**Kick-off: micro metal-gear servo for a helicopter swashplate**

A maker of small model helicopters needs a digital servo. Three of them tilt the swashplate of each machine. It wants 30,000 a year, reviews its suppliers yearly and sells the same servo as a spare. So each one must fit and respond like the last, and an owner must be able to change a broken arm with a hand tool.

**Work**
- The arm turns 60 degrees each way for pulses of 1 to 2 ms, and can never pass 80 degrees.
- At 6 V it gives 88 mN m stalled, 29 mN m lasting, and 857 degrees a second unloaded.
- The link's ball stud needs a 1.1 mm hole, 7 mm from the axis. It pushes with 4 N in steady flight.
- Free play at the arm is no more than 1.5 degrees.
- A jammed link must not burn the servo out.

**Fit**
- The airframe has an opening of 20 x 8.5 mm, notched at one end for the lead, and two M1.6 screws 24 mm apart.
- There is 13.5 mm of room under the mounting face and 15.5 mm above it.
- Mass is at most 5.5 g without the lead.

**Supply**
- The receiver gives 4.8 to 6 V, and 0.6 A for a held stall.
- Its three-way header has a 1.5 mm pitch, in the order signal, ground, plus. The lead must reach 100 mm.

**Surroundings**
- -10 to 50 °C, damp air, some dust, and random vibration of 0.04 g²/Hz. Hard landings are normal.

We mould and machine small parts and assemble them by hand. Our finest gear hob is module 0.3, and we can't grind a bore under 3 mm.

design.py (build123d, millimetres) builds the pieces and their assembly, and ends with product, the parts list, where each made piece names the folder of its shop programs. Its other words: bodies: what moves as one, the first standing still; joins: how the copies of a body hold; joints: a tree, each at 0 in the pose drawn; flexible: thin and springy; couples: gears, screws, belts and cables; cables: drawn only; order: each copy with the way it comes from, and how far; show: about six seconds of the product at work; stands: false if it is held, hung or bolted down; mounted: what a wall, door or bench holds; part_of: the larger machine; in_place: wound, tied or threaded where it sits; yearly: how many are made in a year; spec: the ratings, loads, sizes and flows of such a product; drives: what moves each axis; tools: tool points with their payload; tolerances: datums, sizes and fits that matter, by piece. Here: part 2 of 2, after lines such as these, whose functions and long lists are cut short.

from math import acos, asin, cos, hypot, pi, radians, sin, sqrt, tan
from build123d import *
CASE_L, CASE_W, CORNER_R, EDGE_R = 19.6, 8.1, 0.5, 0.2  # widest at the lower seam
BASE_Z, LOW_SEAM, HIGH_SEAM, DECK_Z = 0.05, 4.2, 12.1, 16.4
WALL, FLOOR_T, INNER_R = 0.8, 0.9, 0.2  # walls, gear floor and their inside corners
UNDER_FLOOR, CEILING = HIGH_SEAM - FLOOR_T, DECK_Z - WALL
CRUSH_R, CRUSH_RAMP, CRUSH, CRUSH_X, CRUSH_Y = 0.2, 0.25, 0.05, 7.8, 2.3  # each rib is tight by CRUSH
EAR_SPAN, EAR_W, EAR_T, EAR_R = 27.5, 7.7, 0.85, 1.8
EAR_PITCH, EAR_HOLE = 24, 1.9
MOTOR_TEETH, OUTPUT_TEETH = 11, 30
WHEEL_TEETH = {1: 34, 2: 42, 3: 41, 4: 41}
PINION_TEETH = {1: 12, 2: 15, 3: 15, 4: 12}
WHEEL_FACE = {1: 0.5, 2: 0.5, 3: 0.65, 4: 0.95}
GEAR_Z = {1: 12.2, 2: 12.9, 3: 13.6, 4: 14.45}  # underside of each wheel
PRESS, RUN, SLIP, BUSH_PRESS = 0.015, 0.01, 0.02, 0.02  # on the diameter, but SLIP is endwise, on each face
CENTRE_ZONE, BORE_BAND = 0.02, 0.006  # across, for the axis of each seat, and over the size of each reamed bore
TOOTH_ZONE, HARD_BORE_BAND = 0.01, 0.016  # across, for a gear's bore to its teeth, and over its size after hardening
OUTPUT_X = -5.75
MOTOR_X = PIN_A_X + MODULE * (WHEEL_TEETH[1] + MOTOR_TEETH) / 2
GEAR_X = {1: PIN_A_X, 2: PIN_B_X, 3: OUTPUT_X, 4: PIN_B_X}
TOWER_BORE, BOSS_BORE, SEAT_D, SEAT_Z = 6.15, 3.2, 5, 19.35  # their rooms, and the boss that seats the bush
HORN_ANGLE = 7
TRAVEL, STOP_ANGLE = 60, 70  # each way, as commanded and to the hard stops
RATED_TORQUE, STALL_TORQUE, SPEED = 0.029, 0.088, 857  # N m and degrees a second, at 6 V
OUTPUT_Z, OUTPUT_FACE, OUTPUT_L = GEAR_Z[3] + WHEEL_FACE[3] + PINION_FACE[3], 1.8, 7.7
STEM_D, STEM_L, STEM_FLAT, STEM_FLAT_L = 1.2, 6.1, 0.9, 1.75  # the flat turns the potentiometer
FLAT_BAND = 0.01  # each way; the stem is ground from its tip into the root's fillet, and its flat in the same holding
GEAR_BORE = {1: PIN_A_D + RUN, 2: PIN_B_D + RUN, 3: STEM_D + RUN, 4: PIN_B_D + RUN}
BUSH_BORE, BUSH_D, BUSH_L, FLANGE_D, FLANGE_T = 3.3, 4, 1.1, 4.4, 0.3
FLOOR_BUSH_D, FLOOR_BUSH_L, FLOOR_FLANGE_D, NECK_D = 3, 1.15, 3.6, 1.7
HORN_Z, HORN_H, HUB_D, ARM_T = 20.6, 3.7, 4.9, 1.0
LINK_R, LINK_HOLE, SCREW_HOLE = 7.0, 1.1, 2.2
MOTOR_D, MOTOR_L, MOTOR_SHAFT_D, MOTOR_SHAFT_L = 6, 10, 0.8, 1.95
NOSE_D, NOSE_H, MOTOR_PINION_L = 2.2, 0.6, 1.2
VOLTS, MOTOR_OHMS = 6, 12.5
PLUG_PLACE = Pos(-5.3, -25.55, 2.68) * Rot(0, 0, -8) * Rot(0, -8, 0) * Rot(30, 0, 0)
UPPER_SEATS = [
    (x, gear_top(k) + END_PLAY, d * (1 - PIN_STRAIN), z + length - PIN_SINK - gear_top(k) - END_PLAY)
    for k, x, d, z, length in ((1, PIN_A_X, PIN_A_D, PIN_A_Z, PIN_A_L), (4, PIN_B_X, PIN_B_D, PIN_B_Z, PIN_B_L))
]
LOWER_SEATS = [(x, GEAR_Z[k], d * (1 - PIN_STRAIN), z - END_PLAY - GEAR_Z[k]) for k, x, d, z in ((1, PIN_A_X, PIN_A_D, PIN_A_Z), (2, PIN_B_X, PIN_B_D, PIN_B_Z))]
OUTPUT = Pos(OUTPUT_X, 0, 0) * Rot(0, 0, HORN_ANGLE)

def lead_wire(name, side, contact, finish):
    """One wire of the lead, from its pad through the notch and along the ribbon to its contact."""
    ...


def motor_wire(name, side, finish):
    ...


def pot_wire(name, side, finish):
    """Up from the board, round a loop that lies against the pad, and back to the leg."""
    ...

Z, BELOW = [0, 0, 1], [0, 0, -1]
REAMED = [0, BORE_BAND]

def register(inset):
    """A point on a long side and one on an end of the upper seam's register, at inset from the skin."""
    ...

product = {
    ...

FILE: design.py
    "joins": [
        # The crush ribs centre the shells and grip them; the shrunk band draws them shut.
        ["Top cover-1", "Middle shell-1", "press"],
        ["Bottom cap-1", "Middle shell-1", "press"],
        *[["Band-1", shell, "clamp"] for shell in ("Top cover-1", "Middle shell-1", "Bottom cap-1")],
        *[["Label-1", shell, "glue"] for shell in ("Middle shell-1", "Bottom cap-1")],
        ["Output bush-1", "Top cover-1", "press"],
        ["Floor bush-1", "Middle shell-1", "press"],
        *[[f"Gear pin {k}-1", shell, "press"] for k in "AB" for shell in ("Top cover-1", "Middle shell-1")],
        ["Motor stator-1", "Middle shell-1", "glue"],
        ["Potentiometer body-1", "Middle shell-1", "glue"],
        ["Insulating pad-1", "Potentiometer body-1", "glue"],
        ["Motor pinion-1", "Motor rotor-1", "press"],
        ["Output gear-1", "Potentiometer shaft-1", "press"],  # only the tongue presses, so the stem slides under a newton or two
        *[[f"Crimp contact-{k}", "Plug housing-1", "snap"] for k in (1, 2, 3)],
    ],
    "joints": [
        # The range is the controller's; the lug meets its blocks 10 degrees further each way.
        {"name": "output", "type": "hinge", "on": "case", "moves": "output", "at": [OUTPUT_X, 0, SEAT_Z], "axis": Z, "range": [-TRAVEL - HORN_ANGLE, TRAVEL - HORN_ANGLE]},
        *[{"name": f"gear {k}", "type": "hinge", "on": "case", "moves": f"gear {k}", "at": [x, 0, GEAR_Z[k]], "axis": Z} for k, x in GEAR_X.items()],
        {"name": "rotor", "type": "hinge", "on": "case", "moves": "rotor", "at": [MOTOR_X, 0, UNDER_FLOOR], "axis": Z},
    ],
    "couples": [
        {"follows": "gear 4", "drive": "output", "ratio": -OUTPUT_TEETH / PINION_TEETH[4], "between": ["Gear 4-1", "Output gear-1"]},
        *[{"follows": f"gear {k}", "drive": f"gear {k + 1}", "ratio": -WHEEL_TEETH[k + 1] / PINION_TEETH[k], "between": [f"Gear {k}-1", f"Gear {k + 1}-1"]} for k in (3, 2, 1)],
        {"follows": "rotor", "drive": "gear 1", "ratio": -WHEEL_TEETH[1] / MOTOR_TEETH, "between": ["Motor pinion-1", "Gear 1-1"]},
    ],
    "drives": [{"joint": "output", "by": ["Motor stator-1", "Motor rotor-1"], "rated": RATED_TORQUE, "peak": STALL_TORQUE, "speed": SPEED, "brake": False}],
    "tools": [{"on": "Horn-1", "at": list((OUTPUT * Pos(LINK_R, 0, HORN_Z + HORN_H)).position), "payload_kg": 0.4}],
    # Rails. 6 V (4.8 at the least) from the receiver on the red and black wires, 0.48 A stalled and 0.96 A at a reversal: it feeds the bridge (1.7 A) and the regulator.
    # 3.3 V, 5 mA, from the regulator: it feeds the controller and the potentiometer's track.
    # The orange wire takes the pulse to the controller. Two wires join the bridge and the motor; three join the board and the potentiometer, whose wiper the controller reads.
    # The bridge brakes between pulses, and its switches are interlocked, so that no state of the controller shorts the supply.
    # When the wiper has stood still for half a second under drive, the controller cuts the duty to a fifth: 0.6 W in the motor, which still holds the rated torque.
    # The wires are soldered at the board, motor and potentiometer, and crimped in the plug; these joints aren't drawn
    "cables": [
        lead_wire("signal", -1, 0, "#e2571b plastic"),
        lead_wire("plus", 0, 2, "#b0141a plastic"),
        lead_wire("ground", 1, 1, "black plastic"),
        motor_wire("one", -1, "blue plastic"),
        motor_wire("two", 1, "red plastic"),
        pot_wire("low", -1, "black plastic"),
        pot_wire("wiper", 0, "yellow plastic"),
        pot_wire("high", 1, "red plastic"),
    ],
    # The train is built in the cover, which lies upside down, so that each gear drops on a pin or on the stem.
    "order": [
        {"put": ["Top cover-1"]},
        {"put": ["Output bush-1"], "from": BELOW, "travel": 10},
        {"put": ["Gear pin A-1", "Gear pin B-1"], "from": BELOW, "travel": 10},
        {"put": ["Output gear-1"], "from": BELOW, "travel": 14},
        *[{"put": [f"Gear {k}-1"], "from": BELOW, "travel": 10} for k in (4, 3, 2, 1)],
        {"group": "motor", "steps": [{"put": ["Motor stator-1", "Motor rotor-1"]}, {"put": ["Motor pinion-1"], "from": Z, "travel": 4}]},
        {"group": "shell", "steps": [{"put": ["Middle shell-1"]}, {"put": ["Floor bush-1"], "from": Z, "travel": 4}]},
        {"put": ["@shell"], "from": BELOW, "travel": 8},
        {"put": ["@motor"], "from": BELOW, "travel": 15},
        {"put": ["Potentiometer body-1", "Potentiometer shaft-1"], "from": BELOW, "travel": 12},  # the stem centres it while the adhesive sets
        {"put": ["Insulating pad-1"], "from": BELOW, "travel": 10},
        {"put": ["Control board-1"], "from": BELOW, "travel": 5},
        {"put": ["Bottom cap-1"], "from": BELOW, "travel": 6},
        {"put": ["Label-1"], "from": [0, -1, 0], "travel": 5},
        {"put": ["Band-1"], "in_place": "opened"},  # slid on wide over the motor's end, and shrunk with hot air
        {"put": ["Horn-1"], "from": Z, "travel": 5},
        {"put": ["Horn washer-1"], "from": Z, "travel": 3},
        {"put": ["Horn screw-1"], "from": Z, "travel": 7},
        {"group": "plug", "steps": [{"put": ["Plug housing-1"]}, {"put": [f"Crimp contact-{k}" for k in (1, 2, 3)], "from": list(-Plane(PLUG_PLACE).x_dir), "travel": 6}]},
        {"put": ["@plug"], "from": Z, "travel": 10},
    ],
    "show": [
        {"move": {"output": TRAVEL - HORN_ANGLE}, "seconds": 1},
        {"move": {"output": -TRAVEL - HORN_ANGLE}, "seconds": 1.6},
        {"move": {"output": -HORN_ANGLE}, "seconds": 0.9},
        {"move": {"output": 25 - HORN_ANGLE}, "seconds": 0.6},
        {"move": {"output": -25 - HORN_ANGLE}, "seconds": 0.8},
        {"move": {"output": 0}, "seconds": 0.8},
    ],
    "stands": False,
    "mounted": ["Top cover-1"],
    "part_of": "model helicopter",
    # The seats of cover and shell are drilled on the mill and reamed, each piece zeroed on its register: the crush ribs, and the walls that these grip.
    # Each gear is rolled against a master: its working radius lies within 0.01 (a pinion's within 0.005), run-out included.
    # With the seats and the running play all at their limits, a mesh closes by 0.025 and still has backlash, or opens by 0.065 (0.075 at gear 3) and still has a contact ratio over 1.05.
    "tolerances": {
        "Middle shell": {
            "datums": [[0, CASE_W / 2 - WALL / 2, HIGH_SEAM], *register(WALL - CRUSH)],
            "features": [
                *[{"at": [x, 0, z - FLOOR_T / 2], "d": d, "size": REAMED, "position": CENTRE_ZONE} for x, z, d, _ in LOWER_SEATS],
                {"at": [OUTPUT_X, 0, HIGH_SEAM - FLOOR_T / 2], "d": FLOOR_BUSH_D - BUSH_PRESS, "size": REAMED, "position": CENTRE_ZONE},
                {"at": [MOTOR_X, 0, HIGH_SEAM - FLOOR_T / 2], "d": NOSE_D + RUN, "size": REAMED, "position": CENTRE_ZONE}]},
        "Top cover": {
            "datums": [[EAR_PITCH / 2, EAR_W / 4, HIGH_SEAM], *register(WALL)],
            "features": [
                *[{"at": [x, 0, z + depth / 2], "d": d, "size": REAMED, "position": CENTRE_ZONE} for x, z, d, depth in UPPER_SEATS],
                {"at": [OUTPUT_X, 0, SEAT_Z + BUSH_L / 2], "d": BUSH_D - BUSH_PRESS, "size": REAMED, "position": CENTRE_ZONE}]},
        **{f"Gear {k}": {"features": [{"at": [0, 0, WHEEL_FACE[k]], "d": bore, "size": [0, HARD_BORE_BAND], "position": TOOTH_ZONE}]} for k, bore in GEAR_BORE.items()},
        "Motor pinion": {"features": [{"at": [0, 0, MOTOR_PINION_L / 2], "d": MOTOR_SHAFT_D - PRESS, "size": REAMED, "position": TOOTH_ZONE}]},
        "Output gear": {"features": [
            {"at": [STEM_D / 2, 0, -STEM_L / 2], "size": "h5", "position": TOOTH_ZONE},
            {"at": [STEM_D / 2 - STEM_FLAT, 0, STEM_FLAT_L / 2 - STEM_L], "place": FLAT_BAND},
            {"at": [(BUSH_BORE - RUN) / 2, 0, SEAT_Z + BUSH_L / 2 - OUTPUT_Z], "size": "h5", "position": TOOTH_ZONE}]},
        "Output bush": {"features": [{"at": [0, 0, BUSH_L / 2], "d": BUSH_BORE, "size": REAMED}]},
        "Floor bush": {"features": [{"at": [0, 0, FLOOR_BUSH_L + FLANGE_T], "d": GEAR_BORE[3], "size": REAMED}]},
    },
    "spec": {
        "grams": 4.3,
        "volts": VOLTS,
        "watts": 2.9,  # stalled
        "g2_per_hz": 0.04,
        "celsius": [-10, 50],
        "loads": [{"joint": "output", "newton_metres": STALL_TORQUE}],
    },
}
